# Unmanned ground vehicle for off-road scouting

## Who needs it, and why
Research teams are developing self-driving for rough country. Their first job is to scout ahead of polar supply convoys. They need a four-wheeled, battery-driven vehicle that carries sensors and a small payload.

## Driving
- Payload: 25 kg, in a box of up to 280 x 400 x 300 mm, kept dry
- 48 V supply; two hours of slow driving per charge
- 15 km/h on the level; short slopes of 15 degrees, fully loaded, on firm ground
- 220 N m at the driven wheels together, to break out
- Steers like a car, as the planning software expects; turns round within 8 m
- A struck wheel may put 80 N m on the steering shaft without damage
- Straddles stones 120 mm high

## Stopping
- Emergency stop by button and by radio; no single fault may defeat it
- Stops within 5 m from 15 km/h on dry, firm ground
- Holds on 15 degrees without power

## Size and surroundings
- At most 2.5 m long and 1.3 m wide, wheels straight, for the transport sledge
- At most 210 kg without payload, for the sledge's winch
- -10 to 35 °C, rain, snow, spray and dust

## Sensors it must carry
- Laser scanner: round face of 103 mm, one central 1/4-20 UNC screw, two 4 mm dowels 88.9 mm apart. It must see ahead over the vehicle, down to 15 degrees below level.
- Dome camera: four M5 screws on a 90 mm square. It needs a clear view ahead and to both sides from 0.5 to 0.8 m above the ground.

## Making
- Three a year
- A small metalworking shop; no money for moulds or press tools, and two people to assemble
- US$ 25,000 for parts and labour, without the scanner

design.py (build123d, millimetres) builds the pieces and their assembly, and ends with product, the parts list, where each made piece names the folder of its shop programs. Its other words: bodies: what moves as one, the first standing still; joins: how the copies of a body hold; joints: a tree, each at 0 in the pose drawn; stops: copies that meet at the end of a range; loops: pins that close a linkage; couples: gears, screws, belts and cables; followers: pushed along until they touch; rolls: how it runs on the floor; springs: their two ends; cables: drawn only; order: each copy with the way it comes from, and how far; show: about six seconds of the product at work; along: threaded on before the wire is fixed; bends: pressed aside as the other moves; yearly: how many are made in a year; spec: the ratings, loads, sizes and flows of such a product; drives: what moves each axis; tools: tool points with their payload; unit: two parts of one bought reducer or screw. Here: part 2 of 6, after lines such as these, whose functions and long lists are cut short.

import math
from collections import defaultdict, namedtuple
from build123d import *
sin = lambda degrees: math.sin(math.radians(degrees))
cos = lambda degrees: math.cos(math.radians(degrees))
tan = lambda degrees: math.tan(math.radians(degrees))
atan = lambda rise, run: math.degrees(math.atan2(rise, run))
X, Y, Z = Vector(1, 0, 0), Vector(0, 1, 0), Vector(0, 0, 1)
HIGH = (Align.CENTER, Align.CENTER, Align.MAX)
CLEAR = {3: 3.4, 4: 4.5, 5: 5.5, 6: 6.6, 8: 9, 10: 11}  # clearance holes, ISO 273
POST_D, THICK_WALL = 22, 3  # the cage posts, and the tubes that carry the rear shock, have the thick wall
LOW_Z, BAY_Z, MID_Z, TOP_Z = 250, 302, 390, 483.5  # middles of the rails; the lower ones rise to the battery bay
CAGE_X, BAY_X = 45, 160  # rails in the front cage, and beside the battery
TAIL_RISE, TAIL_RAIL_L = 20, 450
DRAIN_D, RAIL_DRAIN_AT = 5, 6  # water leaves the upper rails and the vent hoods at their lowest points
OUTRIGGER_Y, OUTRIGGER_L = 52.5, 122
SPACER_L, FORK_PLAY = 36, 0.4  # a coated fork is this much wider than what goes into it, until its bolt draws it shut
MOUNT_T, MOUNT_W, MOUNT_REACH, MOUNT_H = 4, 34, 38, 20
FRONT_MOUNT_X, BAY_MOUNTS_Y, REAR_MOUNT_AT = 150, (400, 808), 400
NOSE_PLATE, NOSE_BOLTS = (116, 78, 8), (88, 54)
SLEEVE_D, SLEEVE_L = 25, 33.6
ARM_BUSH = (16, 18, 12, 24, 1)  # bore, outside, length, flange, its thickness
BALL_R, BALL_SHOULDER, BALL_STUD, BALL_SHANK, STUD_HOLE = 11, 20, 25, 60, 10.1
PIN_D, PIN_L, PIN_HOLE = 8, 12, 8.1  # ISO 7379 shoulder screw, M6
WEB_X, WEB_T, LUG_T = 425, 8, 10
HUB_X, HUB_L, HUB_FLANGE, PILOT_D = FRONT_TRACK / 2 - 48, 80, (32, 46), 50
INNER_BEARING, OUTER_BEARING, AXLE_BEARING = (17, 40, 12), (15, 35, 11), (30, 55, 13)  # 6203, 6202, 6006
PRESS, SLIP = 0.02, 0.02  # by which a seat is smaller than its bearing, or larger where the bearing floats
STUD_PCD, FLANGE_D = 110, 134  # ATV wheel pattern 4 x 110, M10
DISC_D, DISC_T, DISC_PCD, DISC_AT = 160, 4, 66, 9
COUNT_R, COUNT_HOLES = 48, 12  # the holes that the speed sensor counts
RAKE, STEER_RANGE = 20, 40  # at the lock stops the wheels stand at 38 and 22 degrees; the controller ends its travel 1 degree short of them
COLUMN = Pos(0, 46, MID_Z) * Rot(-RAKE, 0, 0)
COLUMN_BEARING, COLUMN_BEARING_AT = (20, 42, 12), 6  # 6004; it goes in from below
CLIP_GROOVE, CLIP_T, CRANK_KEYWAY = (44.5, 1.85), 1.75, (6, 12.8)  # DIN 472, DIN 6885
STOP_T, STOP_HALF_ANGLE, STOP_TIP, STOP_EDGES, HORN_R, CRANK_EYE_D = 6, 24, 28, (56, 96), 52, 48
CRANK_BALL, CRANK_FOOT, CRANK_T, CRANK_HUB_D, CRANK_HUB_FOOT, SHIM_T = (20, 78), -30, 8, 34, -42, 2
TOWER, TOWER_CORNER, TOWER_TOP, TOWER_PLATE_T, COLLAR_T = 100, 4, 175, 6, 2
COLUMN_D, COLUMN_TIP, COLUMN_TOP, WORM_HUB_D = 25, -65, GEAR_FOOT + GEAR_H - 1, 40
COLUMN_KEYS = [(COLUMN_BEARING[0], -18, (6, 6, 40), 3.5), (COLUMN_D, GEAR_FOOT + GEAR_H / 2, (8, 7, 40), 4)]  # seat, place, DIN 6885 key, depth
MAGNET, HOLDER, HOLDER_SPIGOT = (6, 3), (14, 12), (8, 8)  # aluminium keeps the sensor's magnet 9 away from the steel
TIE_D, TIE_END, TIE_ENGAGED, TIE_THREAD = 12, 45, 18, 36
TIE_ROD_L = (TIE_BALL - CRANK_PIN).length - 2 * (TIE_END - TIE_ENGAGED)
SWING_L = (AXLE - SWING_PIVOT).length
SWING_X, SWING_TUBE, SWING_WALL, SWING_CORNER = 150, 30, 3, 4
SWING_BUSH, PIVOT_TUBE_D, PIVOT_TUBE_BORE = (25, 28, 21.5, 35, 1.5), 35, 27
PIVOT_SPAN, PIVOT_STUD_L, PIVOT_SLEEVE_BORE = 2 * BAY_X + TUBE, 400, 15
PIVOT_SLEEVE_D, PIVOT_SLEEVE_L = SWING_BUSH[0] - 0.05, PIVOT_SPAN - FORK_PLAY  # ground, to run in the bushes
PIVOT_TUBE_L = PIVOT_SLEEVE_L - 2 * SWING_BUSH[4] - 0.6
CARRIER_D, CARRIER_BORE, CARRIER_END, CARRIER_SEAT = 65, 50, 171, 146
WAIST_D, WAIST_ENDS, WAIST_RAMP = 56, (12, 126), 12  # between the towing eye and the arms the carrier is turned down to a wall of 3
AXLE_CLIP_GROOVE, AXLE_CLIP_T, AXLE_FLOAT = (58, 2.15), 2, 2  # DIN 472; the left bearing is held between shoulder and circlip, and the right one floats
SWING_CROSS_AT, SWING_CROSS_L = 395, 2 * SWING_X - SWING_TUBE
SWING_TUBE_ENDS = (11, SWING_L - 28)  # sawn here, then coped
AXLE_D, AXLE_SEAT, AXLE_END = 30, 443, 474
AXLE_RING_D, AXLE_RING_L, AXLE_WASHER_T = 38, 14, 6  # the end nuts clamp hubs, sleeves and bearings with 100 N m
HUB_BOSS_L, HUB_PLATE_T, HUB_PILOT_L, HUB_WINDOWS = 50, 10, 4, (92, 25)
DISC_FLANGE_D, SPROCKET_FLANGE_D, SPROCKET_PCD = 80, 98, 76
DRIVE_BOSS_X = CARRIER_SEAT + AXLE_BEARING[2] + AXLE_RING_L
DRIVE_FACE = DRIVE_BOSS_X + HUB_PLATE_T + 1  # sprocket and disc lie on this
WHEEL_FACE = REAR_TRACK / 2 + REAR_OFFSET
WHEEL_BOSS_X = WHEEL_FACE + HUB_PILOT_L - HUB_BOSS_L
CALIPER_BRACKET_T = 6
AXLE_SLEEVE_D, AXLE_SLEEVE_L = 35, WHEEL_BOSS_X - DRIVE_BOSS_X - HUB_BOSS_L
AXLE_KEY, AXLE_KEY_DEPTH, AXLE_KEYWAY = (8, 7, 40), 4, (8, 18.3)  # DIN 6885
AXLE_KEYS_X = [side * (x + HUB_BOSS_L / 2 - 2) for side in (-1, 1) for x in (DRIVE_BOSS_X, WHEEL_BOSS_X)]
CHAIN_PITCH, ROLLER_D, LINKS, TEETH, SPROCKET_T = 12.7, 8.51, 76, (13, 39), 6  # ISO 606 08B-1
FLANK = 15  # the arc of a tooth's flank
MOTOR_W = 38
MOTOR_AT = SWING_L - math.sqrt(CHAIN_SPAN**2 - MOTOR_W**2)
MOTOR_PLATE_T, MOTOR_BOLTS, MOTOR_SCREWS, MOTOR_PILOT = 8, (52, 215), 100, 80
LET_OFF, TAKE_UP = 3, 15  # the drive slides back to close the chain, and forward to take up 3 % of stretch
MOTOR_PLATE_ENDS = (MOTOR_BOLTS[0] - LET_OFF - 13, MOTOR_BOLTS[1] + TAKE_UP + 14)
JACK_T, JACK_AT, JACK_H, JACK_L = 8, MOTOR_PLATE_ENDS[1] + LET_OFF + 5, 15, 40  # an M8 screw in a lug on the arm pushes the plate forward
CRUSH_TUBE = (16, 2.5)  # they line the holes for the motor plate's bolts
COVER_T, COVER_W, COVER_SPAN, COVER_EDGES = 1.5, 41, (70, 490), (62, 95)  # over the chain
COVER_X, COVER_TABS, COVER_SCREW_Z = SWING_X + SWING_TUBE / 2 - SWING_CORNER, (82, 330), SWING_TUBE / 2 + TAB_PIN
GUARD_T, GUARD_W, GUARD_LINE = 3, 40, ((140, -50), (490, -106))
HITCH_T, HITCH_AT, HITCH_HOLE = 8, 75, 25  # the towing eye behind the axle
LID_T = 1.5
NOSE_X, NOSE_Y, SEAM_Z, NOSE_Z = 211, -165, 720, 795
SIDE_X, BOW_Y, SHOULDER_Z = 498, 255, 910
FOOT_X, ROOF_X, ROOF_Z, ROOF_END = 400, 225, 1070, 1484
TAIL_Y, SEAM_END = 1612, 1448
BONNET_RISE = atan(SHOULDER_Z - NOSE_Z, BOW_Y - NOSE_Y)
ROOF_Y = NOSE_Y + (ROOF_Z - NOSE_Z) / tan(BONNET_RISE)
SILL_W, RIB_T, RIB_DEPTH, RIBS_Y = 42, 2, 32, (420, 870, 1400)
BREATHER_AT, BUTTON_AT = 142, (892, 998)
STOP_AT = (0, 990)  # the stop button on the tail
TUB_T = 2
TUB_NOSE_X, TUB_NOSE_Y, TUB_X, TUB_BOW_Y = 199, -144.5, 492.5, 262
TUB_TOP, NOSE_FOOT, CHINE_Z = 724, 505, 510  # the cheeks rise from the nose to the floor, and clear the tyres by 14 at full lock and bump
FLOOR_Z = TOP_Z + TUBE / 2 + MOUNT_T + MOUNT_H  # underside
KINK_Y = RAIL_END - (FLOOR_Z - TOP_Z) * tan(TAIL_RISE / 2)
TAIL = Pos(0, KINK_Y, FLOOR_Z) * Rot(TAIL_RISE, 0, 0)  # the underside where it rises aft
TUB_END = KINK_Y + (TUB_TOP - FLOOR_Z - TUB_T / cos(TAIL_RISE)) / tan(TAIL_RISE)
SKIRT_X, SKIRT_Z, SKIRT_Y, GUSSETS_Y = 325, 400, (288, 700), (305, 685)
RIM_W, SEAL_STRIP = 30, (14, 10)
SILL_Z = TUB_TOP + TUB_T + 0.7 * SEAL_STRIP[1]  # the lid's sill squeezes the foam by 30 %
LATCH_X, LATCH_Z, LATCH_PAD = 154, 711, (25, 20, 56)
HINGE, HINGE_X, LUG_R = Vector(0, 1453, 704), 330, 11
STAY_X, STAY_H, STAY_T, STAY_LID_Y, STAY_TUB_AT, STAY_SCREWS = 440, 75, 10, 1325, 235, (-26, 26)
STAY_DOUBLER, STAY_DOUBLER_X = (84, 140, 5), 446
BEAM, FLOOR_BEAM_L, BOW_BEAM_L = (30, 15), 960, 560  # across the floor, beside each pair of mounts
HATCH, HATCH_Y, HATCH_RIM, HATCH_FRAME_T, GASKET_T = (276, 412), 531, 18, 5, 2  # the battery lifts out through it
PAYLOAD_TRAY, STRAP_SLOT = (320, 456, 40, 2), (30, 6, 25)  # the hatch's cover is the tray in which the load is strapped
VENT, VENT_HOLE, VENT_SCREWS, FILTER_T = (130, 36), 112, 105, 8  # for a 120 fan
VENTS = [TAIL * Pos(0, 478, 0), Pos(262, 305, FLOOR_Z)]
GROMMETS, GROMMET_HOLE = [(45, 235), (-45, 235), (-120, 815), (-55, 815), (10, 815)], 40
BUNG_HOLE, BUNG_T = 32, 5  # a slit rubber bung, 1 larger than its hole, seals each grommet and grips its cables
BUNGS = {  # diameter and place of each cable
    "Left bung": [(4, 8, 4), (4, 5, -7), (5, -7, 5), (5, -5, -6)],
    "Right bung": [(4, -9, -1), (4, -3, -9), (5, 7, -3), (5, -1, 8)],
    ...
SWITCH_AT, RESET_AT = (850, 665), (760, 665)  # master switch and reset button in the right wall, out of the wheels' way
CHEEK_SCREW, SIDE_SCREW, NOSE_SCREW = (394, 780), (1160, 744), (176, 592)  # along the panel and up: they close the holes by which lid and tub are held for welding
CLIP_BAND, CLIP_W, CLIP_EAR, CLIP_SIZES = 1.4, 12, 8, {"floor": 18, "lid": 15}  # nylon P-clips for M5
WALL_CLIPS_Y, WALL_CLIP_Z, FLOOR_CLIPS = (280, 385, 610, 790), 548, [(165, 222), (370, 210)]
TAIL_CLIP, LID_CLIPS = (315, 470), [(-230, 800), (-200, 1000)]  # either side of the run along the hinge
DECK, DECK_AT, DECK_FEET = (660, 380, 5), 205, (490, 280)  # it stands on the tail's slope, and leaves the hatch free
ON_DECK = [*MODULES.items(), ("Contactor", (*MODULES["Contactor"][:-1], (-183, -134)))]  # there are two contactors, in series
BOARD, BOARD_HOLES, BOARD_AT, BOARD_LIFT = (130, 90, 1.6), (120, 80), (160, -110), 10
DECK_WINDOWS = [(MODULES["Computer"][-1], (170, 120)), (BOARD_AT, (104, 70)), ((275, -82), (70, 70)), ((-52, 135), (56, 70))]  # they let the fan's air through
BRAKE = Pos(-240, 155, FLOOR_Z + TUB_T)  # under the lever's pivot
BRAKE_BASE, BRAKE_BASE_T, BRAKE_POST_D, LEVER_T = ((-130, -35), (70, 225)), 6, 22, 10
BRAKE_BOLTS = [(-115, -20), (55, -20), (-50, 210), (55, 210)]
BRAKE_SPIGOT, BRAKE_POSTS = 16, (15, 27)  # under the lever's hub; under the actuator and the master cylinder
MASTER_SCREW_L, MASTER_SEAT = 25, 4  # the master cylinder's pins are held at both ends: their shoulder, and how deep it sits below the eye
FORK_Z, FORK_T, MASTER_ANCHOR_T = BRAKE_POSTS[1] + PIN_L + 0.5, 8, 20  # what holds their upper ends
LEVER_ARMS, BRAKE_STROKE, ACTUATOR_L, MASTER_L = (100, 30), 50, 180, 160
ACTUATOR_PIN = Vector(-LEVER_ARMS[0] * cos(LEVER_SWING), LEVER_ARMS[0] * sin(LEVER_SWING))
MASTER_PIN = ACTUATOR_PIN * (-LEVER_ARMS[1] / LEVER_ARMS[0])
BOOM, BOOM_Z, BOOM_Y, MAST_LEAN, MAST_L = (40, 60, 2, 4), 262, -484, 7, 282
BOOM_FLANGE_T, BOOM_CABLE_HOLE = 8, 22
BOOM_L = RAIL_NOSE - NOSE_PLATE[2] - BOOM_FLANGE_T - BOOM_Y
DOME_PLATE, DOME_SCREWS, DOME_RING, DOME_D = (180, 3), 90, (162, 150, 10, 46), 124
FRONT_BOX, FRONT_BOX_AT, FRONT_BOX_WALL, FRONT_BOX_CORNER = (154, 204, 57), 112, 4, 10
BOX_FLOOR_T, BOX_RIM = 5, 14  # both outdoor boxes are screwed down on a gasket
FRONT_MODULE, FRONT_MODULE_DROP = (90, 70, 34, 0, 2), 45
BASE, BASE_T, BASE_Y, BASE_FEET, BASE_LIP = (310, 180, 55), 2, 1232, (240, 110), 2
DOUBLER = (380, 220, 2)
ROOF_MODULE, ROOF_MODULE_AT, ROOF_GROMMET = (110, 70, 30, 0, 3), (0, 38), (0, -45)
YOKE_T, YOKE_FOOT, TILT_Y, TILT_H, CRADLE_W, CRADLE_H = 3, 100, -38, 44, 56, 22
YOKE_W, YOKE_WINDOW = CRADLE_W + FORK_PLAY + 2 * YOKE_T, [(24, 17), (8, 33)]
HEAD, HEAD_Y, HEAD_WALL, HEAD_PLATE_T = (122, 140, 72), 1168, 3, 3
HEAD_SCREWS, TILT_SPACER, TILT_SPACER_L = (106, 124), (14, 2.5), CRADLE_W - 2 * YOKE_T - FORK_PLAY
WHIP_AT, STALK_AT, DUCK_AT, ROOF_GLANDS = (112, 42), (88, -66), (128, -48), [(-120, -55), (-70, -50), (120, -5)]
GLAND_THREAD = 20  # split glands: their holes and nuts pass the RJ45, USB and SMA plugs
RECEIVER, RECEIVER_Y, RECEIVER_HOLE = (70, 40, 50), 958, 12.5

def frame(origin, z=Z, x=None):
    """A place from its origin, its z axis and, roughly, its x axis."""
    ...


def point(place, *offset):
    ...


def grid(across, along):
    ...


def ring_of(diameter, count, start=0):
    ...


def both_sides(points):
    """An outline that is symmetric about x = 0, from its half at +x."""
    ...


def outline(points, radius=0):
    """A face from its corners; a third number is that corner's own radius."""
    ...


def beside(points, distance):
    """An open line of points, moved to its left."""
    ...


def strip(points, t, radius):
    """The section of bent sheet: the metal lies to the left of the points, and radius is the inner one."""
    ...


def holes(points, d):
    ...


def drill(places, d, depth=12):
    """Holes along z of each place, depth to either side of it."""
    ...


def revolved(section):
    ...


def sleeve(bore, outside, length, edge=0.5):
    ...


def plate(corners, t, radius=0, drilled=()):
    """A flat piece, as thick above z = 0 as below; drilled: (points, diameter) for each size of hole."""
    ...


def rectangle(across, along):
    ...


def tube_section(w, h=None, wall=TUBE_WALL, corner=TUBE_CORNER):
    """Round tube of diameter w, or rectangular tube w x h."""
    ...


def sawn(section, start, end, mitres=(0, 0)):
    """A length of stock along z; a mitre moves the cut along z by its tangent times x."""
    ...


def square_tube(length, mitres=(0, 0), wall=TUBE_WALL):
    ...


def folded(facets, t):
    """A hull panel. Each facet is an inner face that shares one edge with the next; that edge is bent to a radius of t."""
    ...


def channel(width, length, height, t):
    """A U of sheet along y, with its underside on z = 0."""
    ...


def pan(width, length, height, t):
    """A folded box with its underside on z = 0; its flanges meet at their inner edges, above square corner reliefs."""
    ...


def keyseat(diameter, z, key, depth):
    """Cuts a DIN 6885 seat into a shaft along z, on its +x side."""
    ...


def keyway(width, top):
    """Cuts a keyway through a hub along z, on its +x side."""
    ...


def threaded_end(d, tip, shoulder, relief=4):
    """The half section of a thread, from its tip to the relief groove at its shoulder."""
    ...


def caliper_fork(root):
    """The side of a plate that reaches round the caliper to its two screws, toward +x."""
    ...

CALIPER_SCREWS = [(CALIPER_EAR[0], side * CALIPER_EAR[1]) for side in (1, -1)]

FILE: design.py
def make_steering_column():
    shoulder, seat, nut = COLUMN_BEARING_AT + COLUMN_BEARING[2], COLUMN_BEARING[0] / 2, CRANK_HUB_FOOT + 1
    with BuildPart() as column:
        add(revolved([*threaded_end(14, COLUMN_TIP, nut), (seat, nut, 0.5), (seat, shoulder), (COLUMN_D / 2, shoulder, 0.5), (COLUMN_D / 2, COLUMN_TOP, 1), (0, COLUMN_TOP)]))
        drill([(0, 0, COLUMN_TOP)], HOLDER_SPIGOT[0], HOLDER_SPIGOT[1] + 1)
        for seat in COLUMN_KEYS:
            keyseat(*seat)
    return column.part


def make_magnet_holder():
    (d, height), spigot, pocket = HOLDER, (HOLDER_SPIGOT[0] - 0.05) / 2, (MAGNET[0] + 0.1) / 2
    return revolved([(0, -HOLDER_SPIGOT[1]), (spigot, -HOLDER_SPIGOT[1], 0.5), (spigot, 0), (d / 2, 0), (d / 2, height, 0.5), (pocket, height), (pocket, height - MAGNET[1]), (0, height - MAGNET[1])])


CRANK_HUB_L = COLUMN_BEARING_AT - SHIM_T - CRANK_HUB_FOOT


def make_crank_hub():
    bore, outside = (COLUMN_BEARING[0] + 0.03) / 2, CRANK_HUB_D / 2
    with BuildPart() as hub:
        add(revolved([(bore, 0, 0.5), (outside, 0, 0.5), (outside, CRANK_HUB_L, 1.4), (bore, CRANK_HUB_L, 0.5)]))
        keyway(*CRANK_KEYWAY)
    return hub.part


def make_crank():
    """Its horns pass a blow on the wheels straight to the lock stop."""
    (x, y), horn = CRANK_BALL, STOP_HALF_ANGLE + STEER_RANGE
    on_radius = lambda angle: (HORN_R * sin(angle), -HORN_R * cos(angle))
    with BuildPart() as crank:
        with BuildSketch():
            add(outline(both_sides([(0, 0), (*on_radius(horn), 2), (*on_radius(horn + 20), 10), (x + 7, 28, 25), (x + 15, y + 13, 12)])))
            Circle(CRANK_EYE_D / 2)
            holes([(0, 0)], CRANK_HUB_D + 0.2)
            holes([(x, y), (-x, y)], STUD_HOLE)
        extrude(amount=CRANK_T / 2, both=True)
    return crank.part


def make_tie_rod():
    """M12, right-hand at z = 0 and left-hand at the other end."""
    return revolved([*threaded_end(TIE_D, 0, TIE_THREAD + 4), (TIE_D / 2, TIE_THREAD + 4), (TIE_D / 2, TIE_ROD_L - TIE_THREAD - 4), *threaded_end(TIE_D, TIE_ROD_L, TIE_ROD_L - TIE_THREAD - 4)[::-1]])


def make_tower_collar():
    with BuildPart() as collar:
        with BuildSketch():
            RectangleRounded(TOWER + 50, TOWER + 80, 15)
            RectangleRounded(TOWER - 0.6, TOWER / cos(RAKE) - 0.6, TOWER_CORNER, mode=Mode.SUBTRACT)  # it grips the tower
        extrude(amount=COLLAR_T / 2, both=True)
    return collar.part


# ======================================================================== Swingarm and drive

def bored_tube(outside, bore, seat, depth, length):
    """A tube with a seat in each end."""
    end = length / 2
    half = [(bore / 2, end - depth), (seat / 2, end - depth), (seat / 2, end, 0.8), (outside / 2, end, 0.5)]
    return revolved(half + [(p[0], -p[1], *p[2:]) for p in half[::-1]])


def make_pivot_tube():
    return bored_tube(PIVOT_TUBE_D, PIVOT_TUBE_BORE, SWING_BUSH[1], SWING_BUSH[2], PIVOT_TUBE_L)


def make_bearing_carrier():
    """The fixed bearing lies at +z, the floating one at -z."""
    bore, outside, fixed, floating = CARRIER_BORE / 2, CARRIER_D / 2, (AXLE_BEARING[1] - PRESS) / 2, (AXLE_BEARING[1] + SLIP) / 2
    groove, clip, clear = AXLE_CLIP_GROOVE[0] / 2, CARRIER_SEAT + AXLE_BEARING[2], AXLE_FLOAT - CARRIER_SEAT
    near, far = WAIST_ENDS
    waist = [(outside, far), (WAIST_D / 2, far - WAIST_RAMP), (WAIST_D / 2, near + WAIST_RAMP), (outside, near)]
    return revolved([(bore, CARRIER_SEAT), (fixed, CARRIER_SEAT), (fixed, clip), (groove, clip), (groove, clip + AXLE_CLIP_GROOVE[1]), (fixed, clip + AXLE_CLIP_GROOVE[1]), (fixed, CARRIER_END, 0.8),
                     (outside, CARRIER_END, 0.5), *waist, *[(r, -z) for r, z in waist[::-1]], (outside, -CARRIER_END, 0.5), (floating, -CARRIER_END, 0.8), (floating, clear), (bore, clear)])


def make_pivot_sleeve():
    return sleeve(PIVOT_SLEEVE_BORE, PIVOT_SLEEVE_D, PIVOT_SLEEVE_L, 1)


def swingarm_tube(bolts=()):
    """Its copes and bolts run along x."""
    with BuildPart() as tube:
        add(sawn(tube_section(SWING_TUBE, SWING_TUBE, SWING_WALL, SWING_CORNER), *SWING_TUBE_ENDS))
        drill([frame((0, 0, 0), X)], PIVOT_TUBE_D, 20)
        drill([frame((0, 0, SWING_L), X)], CARRIER_D, 20)
        for z in bolts:
            drill([frame((0, 0, z), X)], CRUSH_TUBE[0], 20)
    return tube.part


def make_left_swingarm_tube():
    return swingarm_tube(MOTOR_BOLTS)


def make_right_swingarm_tube():
    return swingarm_tube()


def make_crush_tube():
    return sawn(tube_section(CRUSH_TUBE[0], wall=CRUSH_TUBE[1]), 0, SWING_TUBE)


def make_swingarm_cross_tube():
    return square_tube(SWING_CROSS_L, wall=THICK_WALL)


def make_caliper_bracket():
    rear = [(-30, 42, 15), (-COUNT_R - 11, 12, 8), (-COUNT_R - 11, -12, 8), (-30, -42, 15)]
    return plate(caliper_fork(20) + rear, CALIPER_BRACKET_T, drilled=[([(0, 0)], CARRIER_D + 0.3), (CALIPER_SCREWS, CLEAR[8]), ([(-COUNT_R, 0)], 8)])


def make_towing_eye():
    """It saddles the bearing carrier and points along x."""
    root = CARRIER_D / 2 + 10
    return plate([(4, -root, 2), (HITCH_AT + 28, -20, 20), (HITCH_AT + 28, 20, 20), (4, root, 2)], HITCH_T, drilled=[([(0, 0)], CARRIER_D + 0.3), ([(HITCH_AT, 0)], HITCH_HOLE)])


GUARD_SLOPE = atan(GUARD_LINE[1][1] - GUARD_LINE[0][1], GUARD_LINE[1][0] - GUARD_LINE[0][0])
GUARD = Pos(SWING_X + SWING_TUBE / 2, *GUARD_LINE[0]) * Rot(GUARD_SLOPE, 0, 0)


def make_chain_guard():
    """A shoe under the chain along y, and a web with windows that hangs it from the left arm."""
    length = math.dist(*GUARD_LINE)
    arm = lambda y, below=0: -GUARD_LINE[0][1] / cos(GUARD_SLOPE) - y * tan(GUARD_SLOPE) - SWING_TUBE / 2 - below
    with BuildPart() as guard:
        with BuildSketch(Plane.XZ):
            add(strip([(0, 110), (0, 0), (GUARD_W, 0)], GUARD_T, GUARD_T))
        extrude(amount=-length)
        with BuildSketch(Plane.YZ):
            add(outline([(0, 0), (length, 0), (length, 22, 8), (205, arm(205, -4), 5), (0, arm(0, -4), 3)]))
            for start, end in ((10, 85), (95, 185)):
                add(outline([(start, 15), (end, 15), (end, arm(end, 6)), (start, arm(start, 6))], 4), mode=Mode.SUBTRACT)
        extrude(amount=GUARD_W, mode=Mode.INTERSECT)
    return guard.part


def make_chain_cover():
    """A hood over the chain's upper run and both nips, on two legs that are screwed to tabs of the left arm."""
    (front, rear), (low, top), (first, second), foot = COVER_SPAN, COVER_EDGES, COVER_TABS, COVER_SCREW_Z - 12
    with BuildPart() as cover:
        with BuildSketch(Plane.XZ):
            add(strip([(COVER_W, low + 3), (COVER_W, top), (0, top), (0, foot)], COVER_T, COVER_T))
        extrude(amount=-rear)
        with BuildSketch(Plane.YZ):
            add(outline([(front, foot, 4), (first + 12, foot, 4), (first + 24, low, 6), (second - 40, low, 10), (second - 14, foot, 4), (second + 14, foot, 4), (second + 40, low, 10),
                         (rear, low), (rear, top), (front, top)]))
            holes([(y, COVER_SCREW_Z) for y in COVER_TABS], CLEAR[6])
        extrude(amount=COVER_W, mode=Mode.INTERSECT)
    return cover.part


def make_motor_plate():
    """About the gearhead's axis; it slides in its slots, and the jack screw bears on its rear edge."""
    front, rear = [end - MOTOR_AT for end in MOTOR_PLATE_ENDS]
    with BuildPart() as part:
        with BuildSketch():
            add(outline([(front, -64), (rear, -64), (rear, 4), (64, 64), (-64, 64), (front, -20)], 8))
            holes([(0, 0)], MOTOR_PILOT + 0.2)
            holes(grid(MOTOR_SCREWS, MOTOR_SCREWS), 8)
            with Locations(*[(at - MOTOR_AT + (TAKE_UP - LET_OFF) / 2, -MOTOR_W) for at in MOTOR_BOLTS]):
                SlotCenterToCenter(LET_OFF + TAKE_UP, 10.5, mode=Mode.SUBTRACT)
        extrude(amount=MOTOR_PLATE_T / 2, both=True)
    return part.part


JACK_HOLE = (-MOTOR_PLATE_T / 2, JACK_H)


def make_jack_lug():
    """It hooks over the left arm's inner top corner, which is its origin."""
    inside, top = JACK_HOLE[0] - 13, JACK_H + 13
    return plate([(inside, -8, 6), (-8, -20, 2), (0, -20), (0, 0), (24, 0), (24, 8, 4), (8, top, 8), (inside, top, 8)], JACK_T, drilled=[([JACK_HOLE], 8)])


def make_rear_axle():
    with BuildPart() as axle:
        add(revolved([*threaded_end(16, -AXLE_END, -AXLE_SEAT), (AXLE_D / 2, -AXLE_SEAT, 1), (AXLE_D / 2, AXLE_SEAT, 1), *threaded_end(16, AXLE_END, AXLE_SEAT)[::-1]]))
        for x in AXLE_KEYS_X:
            keyseat(AXLE_D, x, AXLE_KEY, AXLE_KEY_DEPTH)
    return axle.part


def make_carrier_spacer():
    return sawn(tube_section(AXLE_SLEEVE_D), -CARRIER_SEAT, CARRIER_SEAT)


def make_axle_sleeve():
    return sawn(tube_section(AXLE_SLEEVE_D), 0, AXLE_SLEEVE_L)


def make_seal_ring():
    return sleeve(AXLE_D + 0.1, AXLE_RING_D, AXLE_RING_L)


def axle_hub(flange_d, back, face, points, d):
    """Its bore, its pilot and the face of its flange are turned in one chucking."""
    bore, boss, rim = (AXLE_D + 0.04) / 2, PILOT_D / 2, flange_d / 2
    behind = [(boss, 0, 0.8), (boss, back)] if back else []
    with BuildPart() as hub:
        add(revolved([(bore, 0, 0.8), *behind, (rim, back, 1), (rim, face, 1), (boss, face), (boss, HUB_BOSS_L, 0.8), (bore, HUB_BOSS_L, 0.8)]))
        drill([(x, y, face) for x, y in points], d)
        keyway(*AXLE_KEYWAY)
    return hub.part


def make_wheel_hub():
    face = WHEEL_FACE - WHEEL_BOSS_X
    with BuildPart() as hub:
        add(axle_hub(FLANGE_D, face - HUB_PLATE_T, face, ring_of(STUD_PCD, 4, 45), 10))
        drill([(x, y, face) for x, y in ring_of(HUB_WINDOWS[0], 4)], HUB_WINDOWS[1])
    return hub.part


def make_sprocket_hub():
    return axle_hub(SPROCKET_FLANGE_D, 0, DRIVE_FACE - DRIVE_BOSS_X, ring_of(SPROCKET_PCD, 4, 45), 10)


def make_disc_hub():
    return axle_hub(DISC_FLANGE_D, 0, DRIVE_FACE - DRIVE_BOSS_X, ring_of(DISC_PCD, 4, 45), 6)


def make_axle_washer():
    return sawn(tube_section(44, wall=13.5), 0, AXLE_WASHER_T)


def sprocket_face(teeth):
    """ISO 606 teeth, with a gap at +x."""
    roller, seat, span = Vector(CHAIN_PITCH / 2 / sin(180 / teeth), 0), 0.505 * ROLLER_D + 0.05, 65 - 45 / teeth
    end = roller + Vector(-cos(span), sin(span)) * seat
    hub = roller + Vector(-cos(span), sin(span)) * 1.6 * CHAIN_PITCH
    flank = lambda turn: hub + (end - hub).rotate(Axis.Z, turn)
    under = lambda p: Vector(p.X, -p.Y)
    edges = []
    for k in range(teeth):
        gap = [Edge.make_three_point_arc(under(flank(FLANK)), under(flank(FLANK / 2)), under(end)), Edge.make_three_point_arc(under(end), roller - X * seat, end),
               Edge.make_three_point_arc(end, flank(FLANK / 2), flank(FLANK)), Edge.make_line(flank(FLANK), under(flank(FLANK)).rotate(Axis.Z, 360 / teeth))]
        edges += [edge.rotate(Axis.Z, k * 360 / teeth) for edge in gap]
    return Face(Wire(edges))


def make_axle_sprocket():
    with BuildPart() as sprocket:
        with BuildSketch():
            add(sprocket_face(TEETH[1]))
            holes([(0, 0)], PILOT_D + 0.2)
            holes(ring_of(SPROCKET_PCD, 4, 45), 10.5)
            holes(ring_of(116, 10), 16)
        extrude(amount=SPROCKET_T / 2, both=True)
    return sprocket.part


# ======================================================================== Tub

FLOOR_TOP = FLOOR_Z + TUB_T
FRONT_MOUNTS = [Pos(side * FRONT_MOUNT_X, OUTRIGGER_Y - MOUNT_REACH, FLOOR_Z) * Rot(0, 0, -90) for side in (1, -1)]
MOUNTS = FRONT_MOUNTS + [base * Rot(0, 0, turn) * Pos(BAY_X + MOUNT_REACH, 0, 0) for base in (*[Pos(0, y, FLOOR_Z) for y in BAY_MOUNTS_Y], TAIL * Pos(0, REAR_MOUNT_AT, 0)) for turn in (0, 180)]
TOWER_Y = point(COLUMN, 0, 0, (FLOOR_TOP + 1 - MID_Z) / cos(RAKE)).Y  # where the column passes the collar
HATCH_SCREWS = [*[(side * (HATCH[0] + HATCH_RIM) / 2, y) for side in (1, -1) for y in (-180, -60, 60, 180)], *grid(140, HATCH[1] + HATCH_RIM)]
MASTER_SWITCH, RESET_BUTTON = [frame((-TUB_X - TUB_T, *at), -X) for at in (SWITCH_AT, RESET_AT)]
TUB_SCREW = frame((NOSE_SCREW[0], TUB_NOSE_Y - TUB_T, NOSE_SCREW[1]), -Y)
DECK_MOUNTS = [TAIL * Pos(x, DECK_AT + y, TUB_T) for x, y in grid(*DECK_FEET)]


def clip_on(panel, way, d):
    """The middle of a bundle that runs along way, in a clip that stands on z of panel."""
    return frame(point(panel, 0, 0, d / 2 + CLIP_BAND), way, Plane(panel).z_dir)


def clip_screw(clip, d, t=0):
    """Where a clip's screw enters the outside of a panel of thickness t."""
    return clip * frame((-d / 2 - CLIP_BAND - t, -d / 2 - CLIP_EAR, 0), -X)


FLOOR_LOOM = [clip_on(Pos(x, y, FLOOR_TOP), X, CLIP_SIZES["floor"]) for x, y in FLOOR_CLIPS]
WALL_LOOM = [clip_on(frame((TUB_X, y, WALL_CLIP_Z), -X), Y, CLIP_SIZES["floor"]) for y in WALL_CLIPS_Y]
TAIL_LOOM = clip_on(TAIL * Pos(*TAIL_CLIP, TUB_T), Plane(TAIL).y_dir, CLIP_SIZES["lid"])

def make_tub_floor():
    kink = KINK_Y - TUB_T * tan(TAIL_RISE / 2)
    level = both_sides([(TUB_NOSE_X - 0.5, TUB_NOSE_Y, FLOOR_TOP), (TUB_X, TUB_BOW_Y + 0.7, FLOOR_TOP), (TUB_X, kink, FLOOR_TOP)])
    with BuildPart() as floor:
        add(folded([level, both_sides([(TUB_X, kink, FLOOR_TOP), (TUB_X, TUB_END, TUB_TOP)])], TUB_T))
        with BuildSketch(Plane.XY.offset(FLOOR_Z)):
            with Locations((0, TOWER_Y + 5)):
                RectangleRounded(TOWER + 12, TOWER + 32, 6)
            with Locations((0, HATCH_Y)):
                RectangleRounded(*HATCH, 8)
        extrude(amount=TUB_T, mode=Mode.SUBTRACT)
        drill(MOUNTS, CLEAR[8])
        drill([(x, HATCH_Y + y, FLOOR_Z) for x, y in HATCH_SCREWS], CLEAR[4])
        drill([(x, y, FLOOR_Z) for x, y in GROMMETS], GROMMET_HOLE)
        drill(DECK_MOUNTS + [BRAKE * Pos(at) for at in BRAKE_BOLTS], CLEAR[6])
        drill([*[clip_screw(clip, CLIP_SIZES["floor"]) for clip in FLOOR_LOOM], clip_screw(TAIL_LOOM, CLIP_SIZES["lid"])], CLEAR[5])
        drill([TAIL * Pos(side * STAY_X, STAY_TUB_AT + y) for side in (1, -1) for y in STAY_SCREWS], CLEAR[6])
        drill(VENTS, VENT_HOLE)
        drill([vent * Pos(x, y, 0) for vent in VENTS for x, y in grid(VENT_SCREWS, VENT_SCREWS)], CLEAR[4])
    return floor.part


def make_floor_beam():
    return sawn(tube_section(*BEAM), -FLOOR_BEAM_L / 2, FLOOR_BEAM_L / 2)


def make_bow_beam():
    return sawn(tube_section(*BEAM), -BOW_BEAM_L / 2, BOW_BEAM_L / 2)


def rim_plate(size, corner, window, t, screws, hole):
    """A flat ring, on z = 0."""
    with BuildPart() as part:
        with BuildSketch():
            RectangleRounded(*size, corner)
            RectangleRounded(*window, 8, mode=Mode.SUBTRACT)
            holes(screws, hole)
        extrude(amount=t)
    return part.part


def grown(size, by):
    return size[0] + 2 * by, size[1] + 2 * by


def make_hatch_frame():
    return rim_plate(grown(HATCH, HATCH_RIM), 20, HATCH, HATCH_FRAME_T, HATCH_SCREWS, 4)


def make_hatch_gasket():
    return rim_plate(grown(HATCH, HATCH_RIM), 20, HATCH, GASKET_T, HATCH_SCREWS, CLEAR[4])


def make_hatch_cover():
    length, width, height = STRAP_SLOT
    with BuildPart() as cover:
        add(pan(*PAYLOAD_TRAY))
        drill(HATCH_SCREWS, CLEAR[4])
        for wall, pitch in ((Plane.YZ, PAYLOAD_TRAY[1] / 2), (Plane.XZ, PAYLOAD_TRAY[0] / 2)):
            with BuildSketch(wall):
                with Locations((-pitch / 2, height), (pitch / 2, height)):
                    SlotOverall(length, width)
            extrude(amount=PAYLOAD_TRAY[1], both=True, mode=Mode.SUBTRACT)
    return cover.part


def bung(name, hole=BUNG_HOLE):
    with BuildPart() as part:
        with BuildSketch():
            Circle((hole + 1) / 2)
            for d, x, y in BUNGS[name]:
                holes([(x, y)], d)
        extrude(amount=BUNG_T / 2, both=True)
    return part.part


def make_left_bung():
    return bung("Left bung")


def make_right_bung():
    return bung("Right bung")


def make_battery_bung():
    return bung("Battery bung")


def make_rear_bung():
    return bung("Rear bung")


def make_phase_bung():
    return bung("Phase bung")


def make_front_bung():
    return bung("Front bung", BOOM_CABLE_HOLE)


def make_roof_bung():
    return bung("Roof bung")


def make_tub_bow():
    cheek = [(TUB_NOSE_X, TUB_NOSE_Y, NOSE_FOOT), (TUB_X, TUB_BOW_Y, FLOOR_Z), (TUB_X, TUB_BOW_Y, TUB_TOP), (TUB_NOSE_X, TUB_NOSE_Y, TUB_TOP)]
    with BuildPart() as bow:
        add(folded([cheek, both_sides([cheek[0], cheek[3]]), [(-x, y, z) for x, y, z in cheek]], TUB_T))
        drill([TUB_SCREW], CLEAR[4])
    return bow.part


def tub_side():
    slope = lambda z: KINK_Y + (z - FLOOR_Z + 3) / tan(TAIL_RISE)  # the wall stands a little below the floor, for the weld
    chine = [(TUB_X, TUB_BOW_Y, CHINE_Z), (TUB_X, slope(CHINE_Z), CHINE_Z)]
    wall = [*chine, (TUB_X, TUB_END, TUB_TOP - 5), (TUB_X, TUB_END, TUB_TOP), (TUB_X, TUB_BOW_Y, TUB_TOP)]
    return folded([wall, [*chine, (SKIRT_X, SKIRT_Y[1], SKIRT_Z), (SKIRT_X, SKIRT_Y[0], SKIRT_Z)]], TUB_T)


def make_left_tub_side():
    with BuildPart() as side:
        add(tub_side())
        drill([clip_screw(clip, CLIP_SIZES["floor"]) for clip in WALL_LOOM], CLEAR[5])
    return side.part


def make_right_tub_side():
    with BuildPart() as side:
        add(mirror(tub_side(), Plane.YZ, mode=Mode.PRIVATE))
        drill([MASTER_SWITCH, RESET_BUTTON], 22.3)
    return side.part


def make_skirt_gusset():
    """x is measured from the wall and y from the floor."""
    inward, down = TUB_X - SKIRT_X, CHINE_Z - SKIRT_Z
    on = lambda share: (-inward * share, CHINE_Z - FLOOR_Z - down * share)
    return plate([(-6, 0), (-130, 0), on(0.9), on(0.045)], TUB_T)


def half_frame(edge, width):
    """Half of a flat frame, from its outer edge."""
    return [*edge, *beside(edge, width)[::-1]]


TUB_EDGE = [(0, TUB_NOSE_Y), (TUB_NOSE_X, TUB_NOSE_Y), (TUB_X, TUB_BOW_Y), (TUB_X, TUB_END), (0, TUB_END)]


def make_tub_flange():
    return plate(half_frame(beside(TUB_EDGE, -1), RIM_W), TUB_T)


def make_lid_seal():
    return plate(half_frame(beside(TUB_EDGE, 3), SEAL_STRIP[0]), SEAL_STRIP[1])


LATCH_HOLES = (13, 44)  # below the lever's pivot


def make_latch_pad():
    with BuildPart() as pad:
        Box(*LATCH_PAD, align=HIGH)
        drill([frame((0, -LATCH_PAD[1] / 2, -z), Y) for z in LATCH_HOLES], 4, LATCH_PAD[1])
    return pad.part


def hinge_lug(foot, t, hole):
    """A lug from the hinge's axis to the two ends of its foot, (y, z) on a hull panel."""
    near, far = [Vector(y - HINGE.Y, z - HINGE.Z) for y, z in foot]
    toe = (near - (far - near) * (near.dot(far - near) / (far - near).length ** 2)).normalized() * -4
    with BuildPart() as lug:
        with BuildSketch():
            Circle(LUG_R)
            add(outline([(p.X, p.Y) for p in (near, far, far + toe, near + toe)]))
            make_hull()
            holes([(0, 0)], hole)
        extrude(amount=t / 2, both=True)
    return lug.part


def make_tub_hinge_lug():
    return hinge_lug([(y, FLOOR_Z + (y - KINK_Y) * tan(TAIL_RISE)) for y in (TUB_END - 3, TUB_END - 70)], LUG_T, 6)


def make_stay_bracket():
    return plate([(-45, 0), (45, 0), (9, STAY_H + 11, 10), (-9, STAY_H + 11, 10)], STAY_T, drilled=[([(0, STAY_H)], 6), ([(0, 30)], 24)])


def make_stay_doubler():
    """It spreads a bracket's load over the thin hull."""
    return plate(rectangle(*STAY_DOUBLER[:2]), STAY_DOUBLER[2], 10, [([(STAY_X - STAY_DOUBLER_X, y) for y in STAY_SCREWS], CLEAR[6])])


def make_stay_foot():
    """The same blank, with two threads in its sole."""
    with BuildPart() as foot:
        add(make_stay_bracket())
        drill([frame((x, 0, 0), Y) for x in STAY_SCREWS], 6, 14)
    return foot.part


def make_vent_hood():
    """It hangs under the floor, and opens rearward."""
    size, depth = VENT
    with BuildPart() as hood:
        with BuildSketch():
            RectangleRounded(size, size, 10)
        extrude(amount=-depth)
        with BuildSketch():
            RectangleRounded(size - 6, size - 6, 7)
            with Locations((0, size / 2)):
                Rectangle(VENT_SCREWS - 16, 20)
            holes(grid(VENT_SCREWS + 4, VENT_SCREWS + 4), 20)
        extrude(amount=3 - depth, mode=Mode.SUBTRACT)
        drill(grid(VENT_SCREWS, VENT_SCREWS), 3.3, 16)
        drill([(0, 6 - size / 2, -depth)], DRAIN_D, 4)
    return hood.part


def make_vent_filter():
    """A little larger than the hood's mouth, so that it wedges in and pulls out."""
    return plate(rectangle(VENT_SCREWS - 13, VENT[1]), FILTER_T)


# ======================================================================== Lid

BONNET = Pos(0, NOSE_Y, NOSE_Z) * Rot(BONNET_RISE, 0, 0)
BREATHER = BONNET * Pos(0, (BREATHER_AT - NOSE_Y) / cos(BONNET_RISE), LID_T)
HUMP_SLOPE, BACK_SLOPE = atan(ROOF_Z - SHOULDER_Z, FOOT_X - ROOF_X), atan(ROOF_Z - SHOULDER_Z, TAIL_Y - ROOF_END)
hump_x = lambda z: FOOT_X - (z - SHOULDER_Z) / tan(HUMP_SLOPE)
tail_y = lambda z: SEAM_END + (TAIL_Y - SEAM_END) * (z - SEAM_Z) / (SHOULDER_Z - SEAM_Z)
back_y = lambda z: TAIL_Y - (z - SHOULDER_Z) / tan(BACK_SLOPE)
POWER_BUTTON = Pos(hump_x(BUTTON_AT[1]), *BUTTON_AT) * Rot(0, HUMP_SLOPE, 0) * Pos(0, 0, LID_T)
STOP_BUTTON = Pos(STOP_AT[0], back_y(STOP_AT[1]), STOP_AT[1]) * Rot(-BACK_SLOPE, 0, 0) * Pos(0, 0, LID_T)
LATCHES = [frame((side * LATCH_X, NOSE_Y - LID_T, LATCH_Z), -Y, Z) for side in (1, -1)]
CATCH_AT, CATCH_HOLES = 29.5, [(11, -9), (11, 9)]
RECEIVER_SCREWS = [(-22, 0), (22, 0)]
CHEEK = Vector(SIDE_X - NOSE_X, BOW_Y - NOSE_Y).normalized()
LID_SCREWS = [frame(Vector(NOSE_X, NOSE_Y, CHEEK_SCREW[1]) + CHEEK * CHEEK_SCREW[0], CHEEK.cross(Z)) * Pos(0, 0, LID_T), frame((SIDE_X + LID_T, *SIDE_SCREW), X)]
(LOW_CLIP_X, LOW_CLIP_Z), (HIGH_CLIP_X, HIGH_CLIP_Z) = LID_CLIPS
LID_LOOM = [clip_on(frame((LOW_CLIP_X, tail_y(LOW_CLIP_Z), LOW_CLIP_Z), (0, SEAM_Z - SHOULDER_Z, TAIL_Y - SEAM_END)), -X, CLIP_SIZES["lid"]),
            clip_on(frame((HIGH_CLIP_X, back_y(HIGH_CLIP_Z), HIGH_CLIP_Z), -Plane(STOP_BUTTON).z_dir), X, CLIP_SIZES["lid"])]


def make_lid_top():
    ridge = lambda y: (ROOF_X, y, ROOF_Z)
    bonnet = both_sides([(NOSE_X - 0.3, NOSE_Y, NOSE_Z), (SIDE_X, BOW_Y, SHOULDER_Z), (FOOT_X, BOW_Y, SHOULDER_Z), ridge(ROOF_Y)])
    with BuildPart() as top:
        add(folded([bonnet, both_sides([ridge(ROOF_Y), ridge(ROOF_END)]), both_sides([ridge(ROOF_END), (FOOT_X, TAIL_Y, SHOULDER_Z)])], LID_T))
        drill([(x, BASE_Y + y, ROOF_Z) for x, y in grid(*BASE_FEET)], CLEAR[6])
        drill([(ROOF_GROMMET[0], BASE_Y + ROOF_GROMMET[1], ROOF_Z)], GROMMET_HOLE)
        drill([(x, RECEIVER_Y + y, ROOF_Z) for x, y in RECEIVER_SCREWS], CLEAR[4])
        drill([(0, RECEIVER_Y, ROOF_Z)], RECEIVER_HOLE)
        drill([BREATHER], 20.5)
        drill([clip_screw(LID_LOOM[1], CLIP_SIZES["lid"])], CLEAR[5])
        drill([STOP_BUTTON], 22.3)  # IEC 60947 panel hole
    return top.part


def lid_side():
    foot = [(FOOT_X, BOW_Y, SHOULDER_Z), (FOOT_X, TAIL_Y, SHOULDER_Z)]
    edge = [(SIDE_X, TAIL_Y, SHOULDER_Z), (SIDE_X, BOW_Y, SHOULDER_Z)]
    return folded([[*foot, (ROOF_X, ROOF_END, ROOF_Z), (ROOF_X, ROOF_Y, ROOF_Z)], [*foot, *edge], [*edge, (SIDE_X, BOW_Y, SEAM_Z), (SIDE_X, SEAM_END, SEAM_Z)]], LID_T)


def make_left_lid_side():
    with BuildPart() as side:
        add(lid_side())
        drill([POWER_BUTTON], 22.3)
        drill(LID_SCREWS[1:], CLEAR[4])
    return side.part


def make_right_lid_side():
    with BuildPart() as side:
        add(mirror(lid_side(), Plane.YZ, mode=Mode.PRIVATE))
    return side.part


def make_lid_bow():
    cheek = [(NOSE_X, NOSE_Y, SEAM_Z), (SIDE_X, BOW_Y, SEAM_Z), (SIDE_X, BOW_Y, SHOULDER_Z), (NOSE_X, NOSE_Y, NOSE_Z)]
    with BuildPart() as bow:
        add(folded([cheek, both_sides([cheek[0], cheek[3]]), [(-x, y, z) for x, y, z in cheek]], LID_T))
        drill([latch * Pos(CATCH_AT + x, y, 0) for latch in LATCHES for x, y in CATCH_HOLES], CLEAR[4])
        drill(LID_SCREWS[:1], CLEAR[4])
    return bow.part


def make_lid_tail():
    with BuildPart() as tail:
        add(folded([both_sides([(SIDE_X, SEAM_END, SEAM_Z), (SIDE_X, TAIL_Y, SHOULDER_Z)])], LID_T))
        drill([clip_screw(LID_LOOM[0], CLIP_SIZES["lid"])], CLEAR[5])
    return tail.part


def make_lid_sill():
    edge = [(0, NOSE_Y), (NOSE_X - 0.3, NOSE_Y), (SIDE_X, BOW_Y + 0.4), (SIDE_X, tail_y(SILL_Z)), (0, tail_y(SILL_Z))]
    return plate(half_frame(edge, SILL_W), LID_T)


def lid_rib(top):
    """An arch inside the lid, up to the height top; its corners are cut away at the bends."""
    edge = [(SIDE_X, SILL_Z + LID_T), (SIDE_X, SHOULDER_Z), (FOOT_X, SHOULDER_Z), (hump_x(top), top)]
    inner = beside([*edge, (0, top)], RIB_DEPTH)[:-1]
    return plate([*both_sides([(*p, r) for p, r in zip(edge, (0, 5, 0, 5))]), *both_sides([(*p, r) for p, r in zip(inner, (0, 20, 20, 20))])[::-1]], RIB_T)


def make_bonnet_rib():
    return lid_rib(NOSE_Z + (RIBS_Y[0] - RIB_T / 2 - NOSE_Y) * tan(BONNET_RISE))


def make_roof_rib():
    return lid_rib(ROOF_Z)


def make_roof_doubler():
    return plate(rectangle(*DOUBLER[:2]), DOUBLER[2], 15, [(grid(*BASE_FEET), CLEAR[6]), ([ROOF_GROMMET], GROMMET_HOLE + 16)])


def make_receiver_gasket():
    return plate(rectangle(*RECEIVER[:2]), GASKET_T, 4, [(RECEIVER_SCREWS, CLEAR[4]), ([(0, 0)], RECEIVER_HOLE)])


def make_lid_hinge_lug():
    out = LID_T * math.hypot(TAIL_Y - SEAM_END, SHOULDER_Z - SEAM_Z) / (SHOULDER_Z - SEAM_Z)
    return hinge_lug([(tail_y(z) + out, z) for z in (SEAM_Z + 2, SEAM_Z + 100)], LUG_T, PIN_HOLE)


# ======================================================================== Deck and brake unit

def module_screws(length, width):
    """Small modules have one screw in each ear, large ones two."""
    return grid(length + 14, width - 30) if width > 100 else [(-length / 2 - 7, 0), (length / 2 + 7, 0)]


BOARD_SCREWS = [(BOARD_AT[0] + x, BOARD_AT[1] + y) for x, y in grid(*BOARD_HOLES)]


def make_deck():
    """It also spreads the heat of the motor controller and the converters."""
    screws = [(at[0] + x, at[1] + y) for _, (length, width, *_, at) in ON_DECK for x, y in module_screws(length, width)]
    with BuildPart() as deck:
        add(plate(rectangle(*DECK[:2]), DECK[2], 20, [(grid(*DECK_FEET), CLEAR[6]), (screws, 4), (BOARD_SCREWS, 3)]))
        with BuildSketch():
            for at, size in DECK_WINDOWS:
                with Locations(at):
                    RectangleRounded(*size, 12)
        extrude(amount=DECK[2], both=True, mode=Mode.SUBTRACT)
    return deck.part


def make_vehicle_board():
    with BuildPart() as board:
        with BuildSketch():
            Rectangle(*BOARD[:2])
            holes(grid(*BOARD_HOLES), 3.2)
        extrude(amount=BOARD[2])
    return board.part


BRAKE_ANCHORS = [ACTUATOR_PIN + Y * ACTUATOR_L, MASTER_PIN + Y * MASTER_L]


def make_brake_base():
    (x0, y0), (x1, y1) = BRAKE_BASE
    posts = [(0, 0), *[(p.X, p.Y) for p in BRAKE_ANCHORS[:1]]]
    with BuildPart() as base:
        with BuildSketch():
            add(outline([(x0, y0), (x1, y0), (x1, y1), (x0, y1)], 12))
            add(outline([(x0 + 55, y0 + 65), (x1 - 65, y0 + 65), (x1 - 65, y1 - 45), (x0 + 55, y1 - 45)], 15), mode=Mode.SUBTRACT)
            holes(BRAKE_BOLTS, CLEAR[6])
            holes(posts, BRAKE_SPIGOT + 0.2)
        extrude(amount=BRAKE_BASE_T / 2, both=True)
    return base.part


def post_foot():
    """The half section of a post, up to the base in which its spigot stands."""
    return [(BRAKE_SPIGOT / 2, 1 - BRAKE_BASE_T, 0.5), (BRAKE_SPIGOT / 2, 0), (BRAKE_POST_D / 2, 0)]


def make_lever_post():
    """The lever's hub is a wishbone sleeve, level with the two rods; it turns on this journal."""
    seat, top, journal = BRAKE_POSTS[0], BRAKE_POSTS[0] + SPACER_L, (ARM_BUSH[0] - 0.05) / 2
    with BuildPart() as post:
        add(revolved([(0, 1 - BRAKE_BASE_T), *post_foot(), (BRAKE_POST_D / 2, seat, 0.5), (journal, seat), (journal, top, 0.5), (0, top)]))
        drill([(0, 0, top)], 8, 19)
    return post.part


def make_anchor_post():
    return revolved([(3, 1 - BRAKE_BASE_T), *post_foot(), (BRAKE_POST_D / 2, BRAKE_POSTS[1], 0.5), (3, BRAKE_POSTS[1])])


def make_brake_lever():
    long, short = LEVER_ARMS
    corners = [(-long - 12, -10), (0, -25, 30), (short + 12, -12), (short + 12, 12), (0, 25, 30), (-long - 12, 10)]
    with BuildPart() as part:
        add(plate(corners, LEVER_T, 7, [([(0, 0)], SLEEVE_D + 0.2), ([(-long, 0), (short, 0)], 6)]))
        drill([(short, 0, LEVER_T / 2)], PIN_HOLE, MASTER_SEAT)  # the shoulder of the master cylinder's pin sits in it
    return part.part


def make_lever_cheek():
    """It lies over the lever's short arm, and holds the upper end of the master cylinder's pin."""
    short = LEVER_ARMS[1]
    corners = [(-20, -20, 12), (short + 12, -12, 7), (short + 12, 12, 7), (-20, 20, 12)]
    return plate(corners, FORK_T, drilled=[([(0, 0)], SLEEVE_D + 0.2), ([(short, 0)], PIN_HOLE)])


def make_master_anchor():
    """A fork for the master cylinder's fixed eye; x points away from the lever and y up."""
    foot, top, seat = BRAKE_POSTS[1], FORK_Z + FORK_T, BRAKE_POSTS[1] - MASTER_SEAT
    with BuildPart() as part:
        add(plate([(-11, 0), (28, 0), (28, top), (-11, top), (-11, FORK_Z), (12, FORK_Z, 3), (12, foot, 3), (-11, foot)], MASTER_ANCHOR_T))
        drill([frame((0, seat, 0), Y)], 6, 14)
        drill([frame((0, seat + 20, 0), Y)], PIN_HOLE, 20)
    return part.part


# ======================================================================== Front unit

BOOM_MITRE = (90 - MAST_LEAN) / 2


def make_boom():
    """From its flange forward; x points up."""
    return sawn(tube_section(*BOOM), 0, BOOM_L, (0, -BOOM_MITRE))


MAST_HOLE_AT = FRONT_BOX_AT + 72


def make_mast():
    """x points rearward."""
    with BuildPart() as mast:
        add(sawn(tube_section(*BOOM), 0, MAST_L, (BOOM_MITRE, 0)))
        drill([frame((-BOOM[0] / 2, 0, MAST_HOLE_AT), X)], BOOM_CABLE_HOLE, 5)
    return mast.part


def make_boom_flange():
    return plate(rectangle(*NOSE_PLATE[:2]), BOOM_FLANGE_T, 8, [(grid(*NOSE_BOLTS), CLEAR[8]), ([(0, 0)], BOOM[0] - 3 * BOOM[2])])


def make_dome_plate():
    return plate(rectangle(DOME_PLATE[0], DOME_PLATE[0]), DOME_PLATE[1], 6, [(grid(DOME_SCREWS, DOME_SCREWS), CLEAR[5]), ([(0, 0)], BOOM_CABLE_HOLE)])


FRONT_BOX_SCREWS = [(side * (FRONT_BOX[0] / 2 - 8), row * (FRONT_BOX[1] / 2 - 8)) for side in (1, -1) for row in (-1, 0, 1)]
BOX_VENT = frame((0, FRONT_BOX[1] / 2, FRONT_BOX[2] / 2), Y)


def make_box_back():
    screws = [(x, y - FRONT_MODULE_DROP) for x, y in module_screws(*FRONT_MODULE[:2])]
    return plate(rectangle(*FRONT_BOX[:2]), BOX_FLOOR_T, FRONT_BOX_CORNER, [(FRONT_BOX_SCREWS, CLEAR[4]), (screws, 4), ([(0, MAST_HOLE_AT - FRONT_BOX_AT)], BOOM_CABLE_HOLE)])


def make_box_gasket():
    return rim_plate(FRONT_BOX[:2], FRONT_BOX_CORNER, grown(FRONT_BOX, -BOX_RIM), GASKET_T, FRONT_BOX_SCREWS, CLEAR[4])


def make_front_box():
    """Its open side lies on z = 0."""
    with BuildPart() as box:
        with BuildSketch():
            RectangleRounded(*FRONT_BOX[:2], FRONT_BOX_CORNER)
        extrude(amount=FRONT_BOX[2])
        fillet(box.edges().group_by(Axis.Z)[-1], FRONT_BOX_WALL)
        with BuildSketch() as hollow:
            Rectangle(*grown(FRONT_BOX, -FRONT_BOX_WALL))
            holes(FRONT_BOX_SCREWS, 13)  # bosses
            fillet(hollow.vertices().filter_by(lambda v: min(FRONT_BOX[0] / 2 - abs(v.X), FRONT_BOX[1] / 2 - abs(v.Y)) < FRONT_BOX_WALL + 0.01), 2)
        extrude(amount=FRONT_BOX[2] - FRONT_BOX_WALL, mode=Mode.SUBTRACT)
        drill(FRONT_BOX_SCREWS, 3.3, 14)
        drill([BOX_VENT], 12.5, FRONT_BOX_WALL + 1)
    return box.part


# ======================================================================== Roof stack

BASE_SCREWS = [*[(k * (BASE[0] - 16) / 6, side * (BASE[1] / 2 - 8)) for k in (-3, -1, 1, 3) for side in (1, -1)], (8 - BASE[0] / 2, 0), (BASE[0] / 2 - 8, 0)]
BASE_INSIDE = grown(BASE, -BASE_T - 0.1)


def make_base_floor():
    screws = [(ROOF_MODULE_AT[0] + x, ROOF_MODULE_AT[1] + y) for x, y in module_screws(*ROOF_MODULE[:2])]
    return plate(rectangle(*grown(BASE, BASE_LIP)), BOX_FLOOR_T, 4, [(BASE_SCREWS, CLEAR[4]), (screws, 4), (grid(*BASE_FEET), CLEAR[6]), ([ROOF_GROMMET], BUNG_HOLE)])


def make_base_gasket():
    return rim_plate(BASE[:2], 2, grown(BASE, -BOX_RIM), GASKET_T, BASE_SCREWS, CLEAR[4])


def make_base_flange():
    return rim_plate(BASE_INSIDE, 0.5, grown(BASE, -BOX_RIM), BOX_FLOOR_T, BASE_SCREWS, 4)


def make_base_end():
    """It is welded all round into the cover."""
    return plate(both_sides([(BASE_INSIDE[1] / 2, 0), (BASE_INSIDE[1] / 2, BASE[2] - BASE_T, BASE_T)]), BASE_T)


YOKE_SCREWS = [(0, -24), (0, 24)]
ANTENNA_HOLES = [([WHIP_AT], 16.5), ([STALK_AT], 8.5), ([DUCK_AT], 6.5), (ROOF_GLANDS, GLAND_THREAD + 0.5), ([(x, TILT_Y + y) for x, y in YOKE_SCREWS], CLEAR[6])]


def make_base_cover():
    """Drawn as it is folded, with its top on z = 0; it is turned over about y."""
    with BuildPart() as cover:
        with Locations(Rot(0, 0, 90)):
            add(channel(BASE[1], BASE[0], BASE[2], BASE_T))
        for points, d in ANTENNA_HOLES:
            drill([(-x, y) for x, y in points], d, 3)
    return cover.part


def yoke(width, length, height, screws, window=None):
    """A U whose cheeks taper to the bolt about which the scanner tilts."""
    with BuildPart() as part:
        add(channel(width, length, height + 10, YOKE_T))
        with BuildSketch(Plane.YZ):
            add(outline(both_sides([(length / 2, 0), (length / 2, 4.5 * YOKE_T), (9, height + 10, 8)])))
            holes([(0, height)], 8.2)
            if window:
                add(outline(both_sides(window), 3), mode=Mode.SUBTRACT)
        extrude(amount=width, both=True, mode=Mode.INTERSECT)
        drill(screws, CLEAR[6], 4)
    return part.part


CRADLE_SCREWS = [(0, -20), (0, 20)]


def make_tilt_yoke():
    return yoke(YOKE_W, YOKE_FOOT, TILT_H, YOKE_SCREWS, YOKE_WINDOW)


def make_tilt_cradle():
    return yoke(CRADLE_W, 60, CRADLE_H, CRADLE_SCREWS)


def make_tilt_spacer():
    return sawn(tube_section(TILT_SPACER[0], wall=TILT_SPACER[1]), 0, TILT_SPACER_L)


def make_head_plate():
    cradle = [(x, BASE_Y + TILT_Y - HEAD_Y + y) for x, y in CRADLE_SCREWS]
    return plate(rectangle(*HEAD[:2]), HEAD_PLATE_T, 8, [(grid(*HEAD_SCREWS), CLEAR[4]), (cradle, CLEAR[6])])
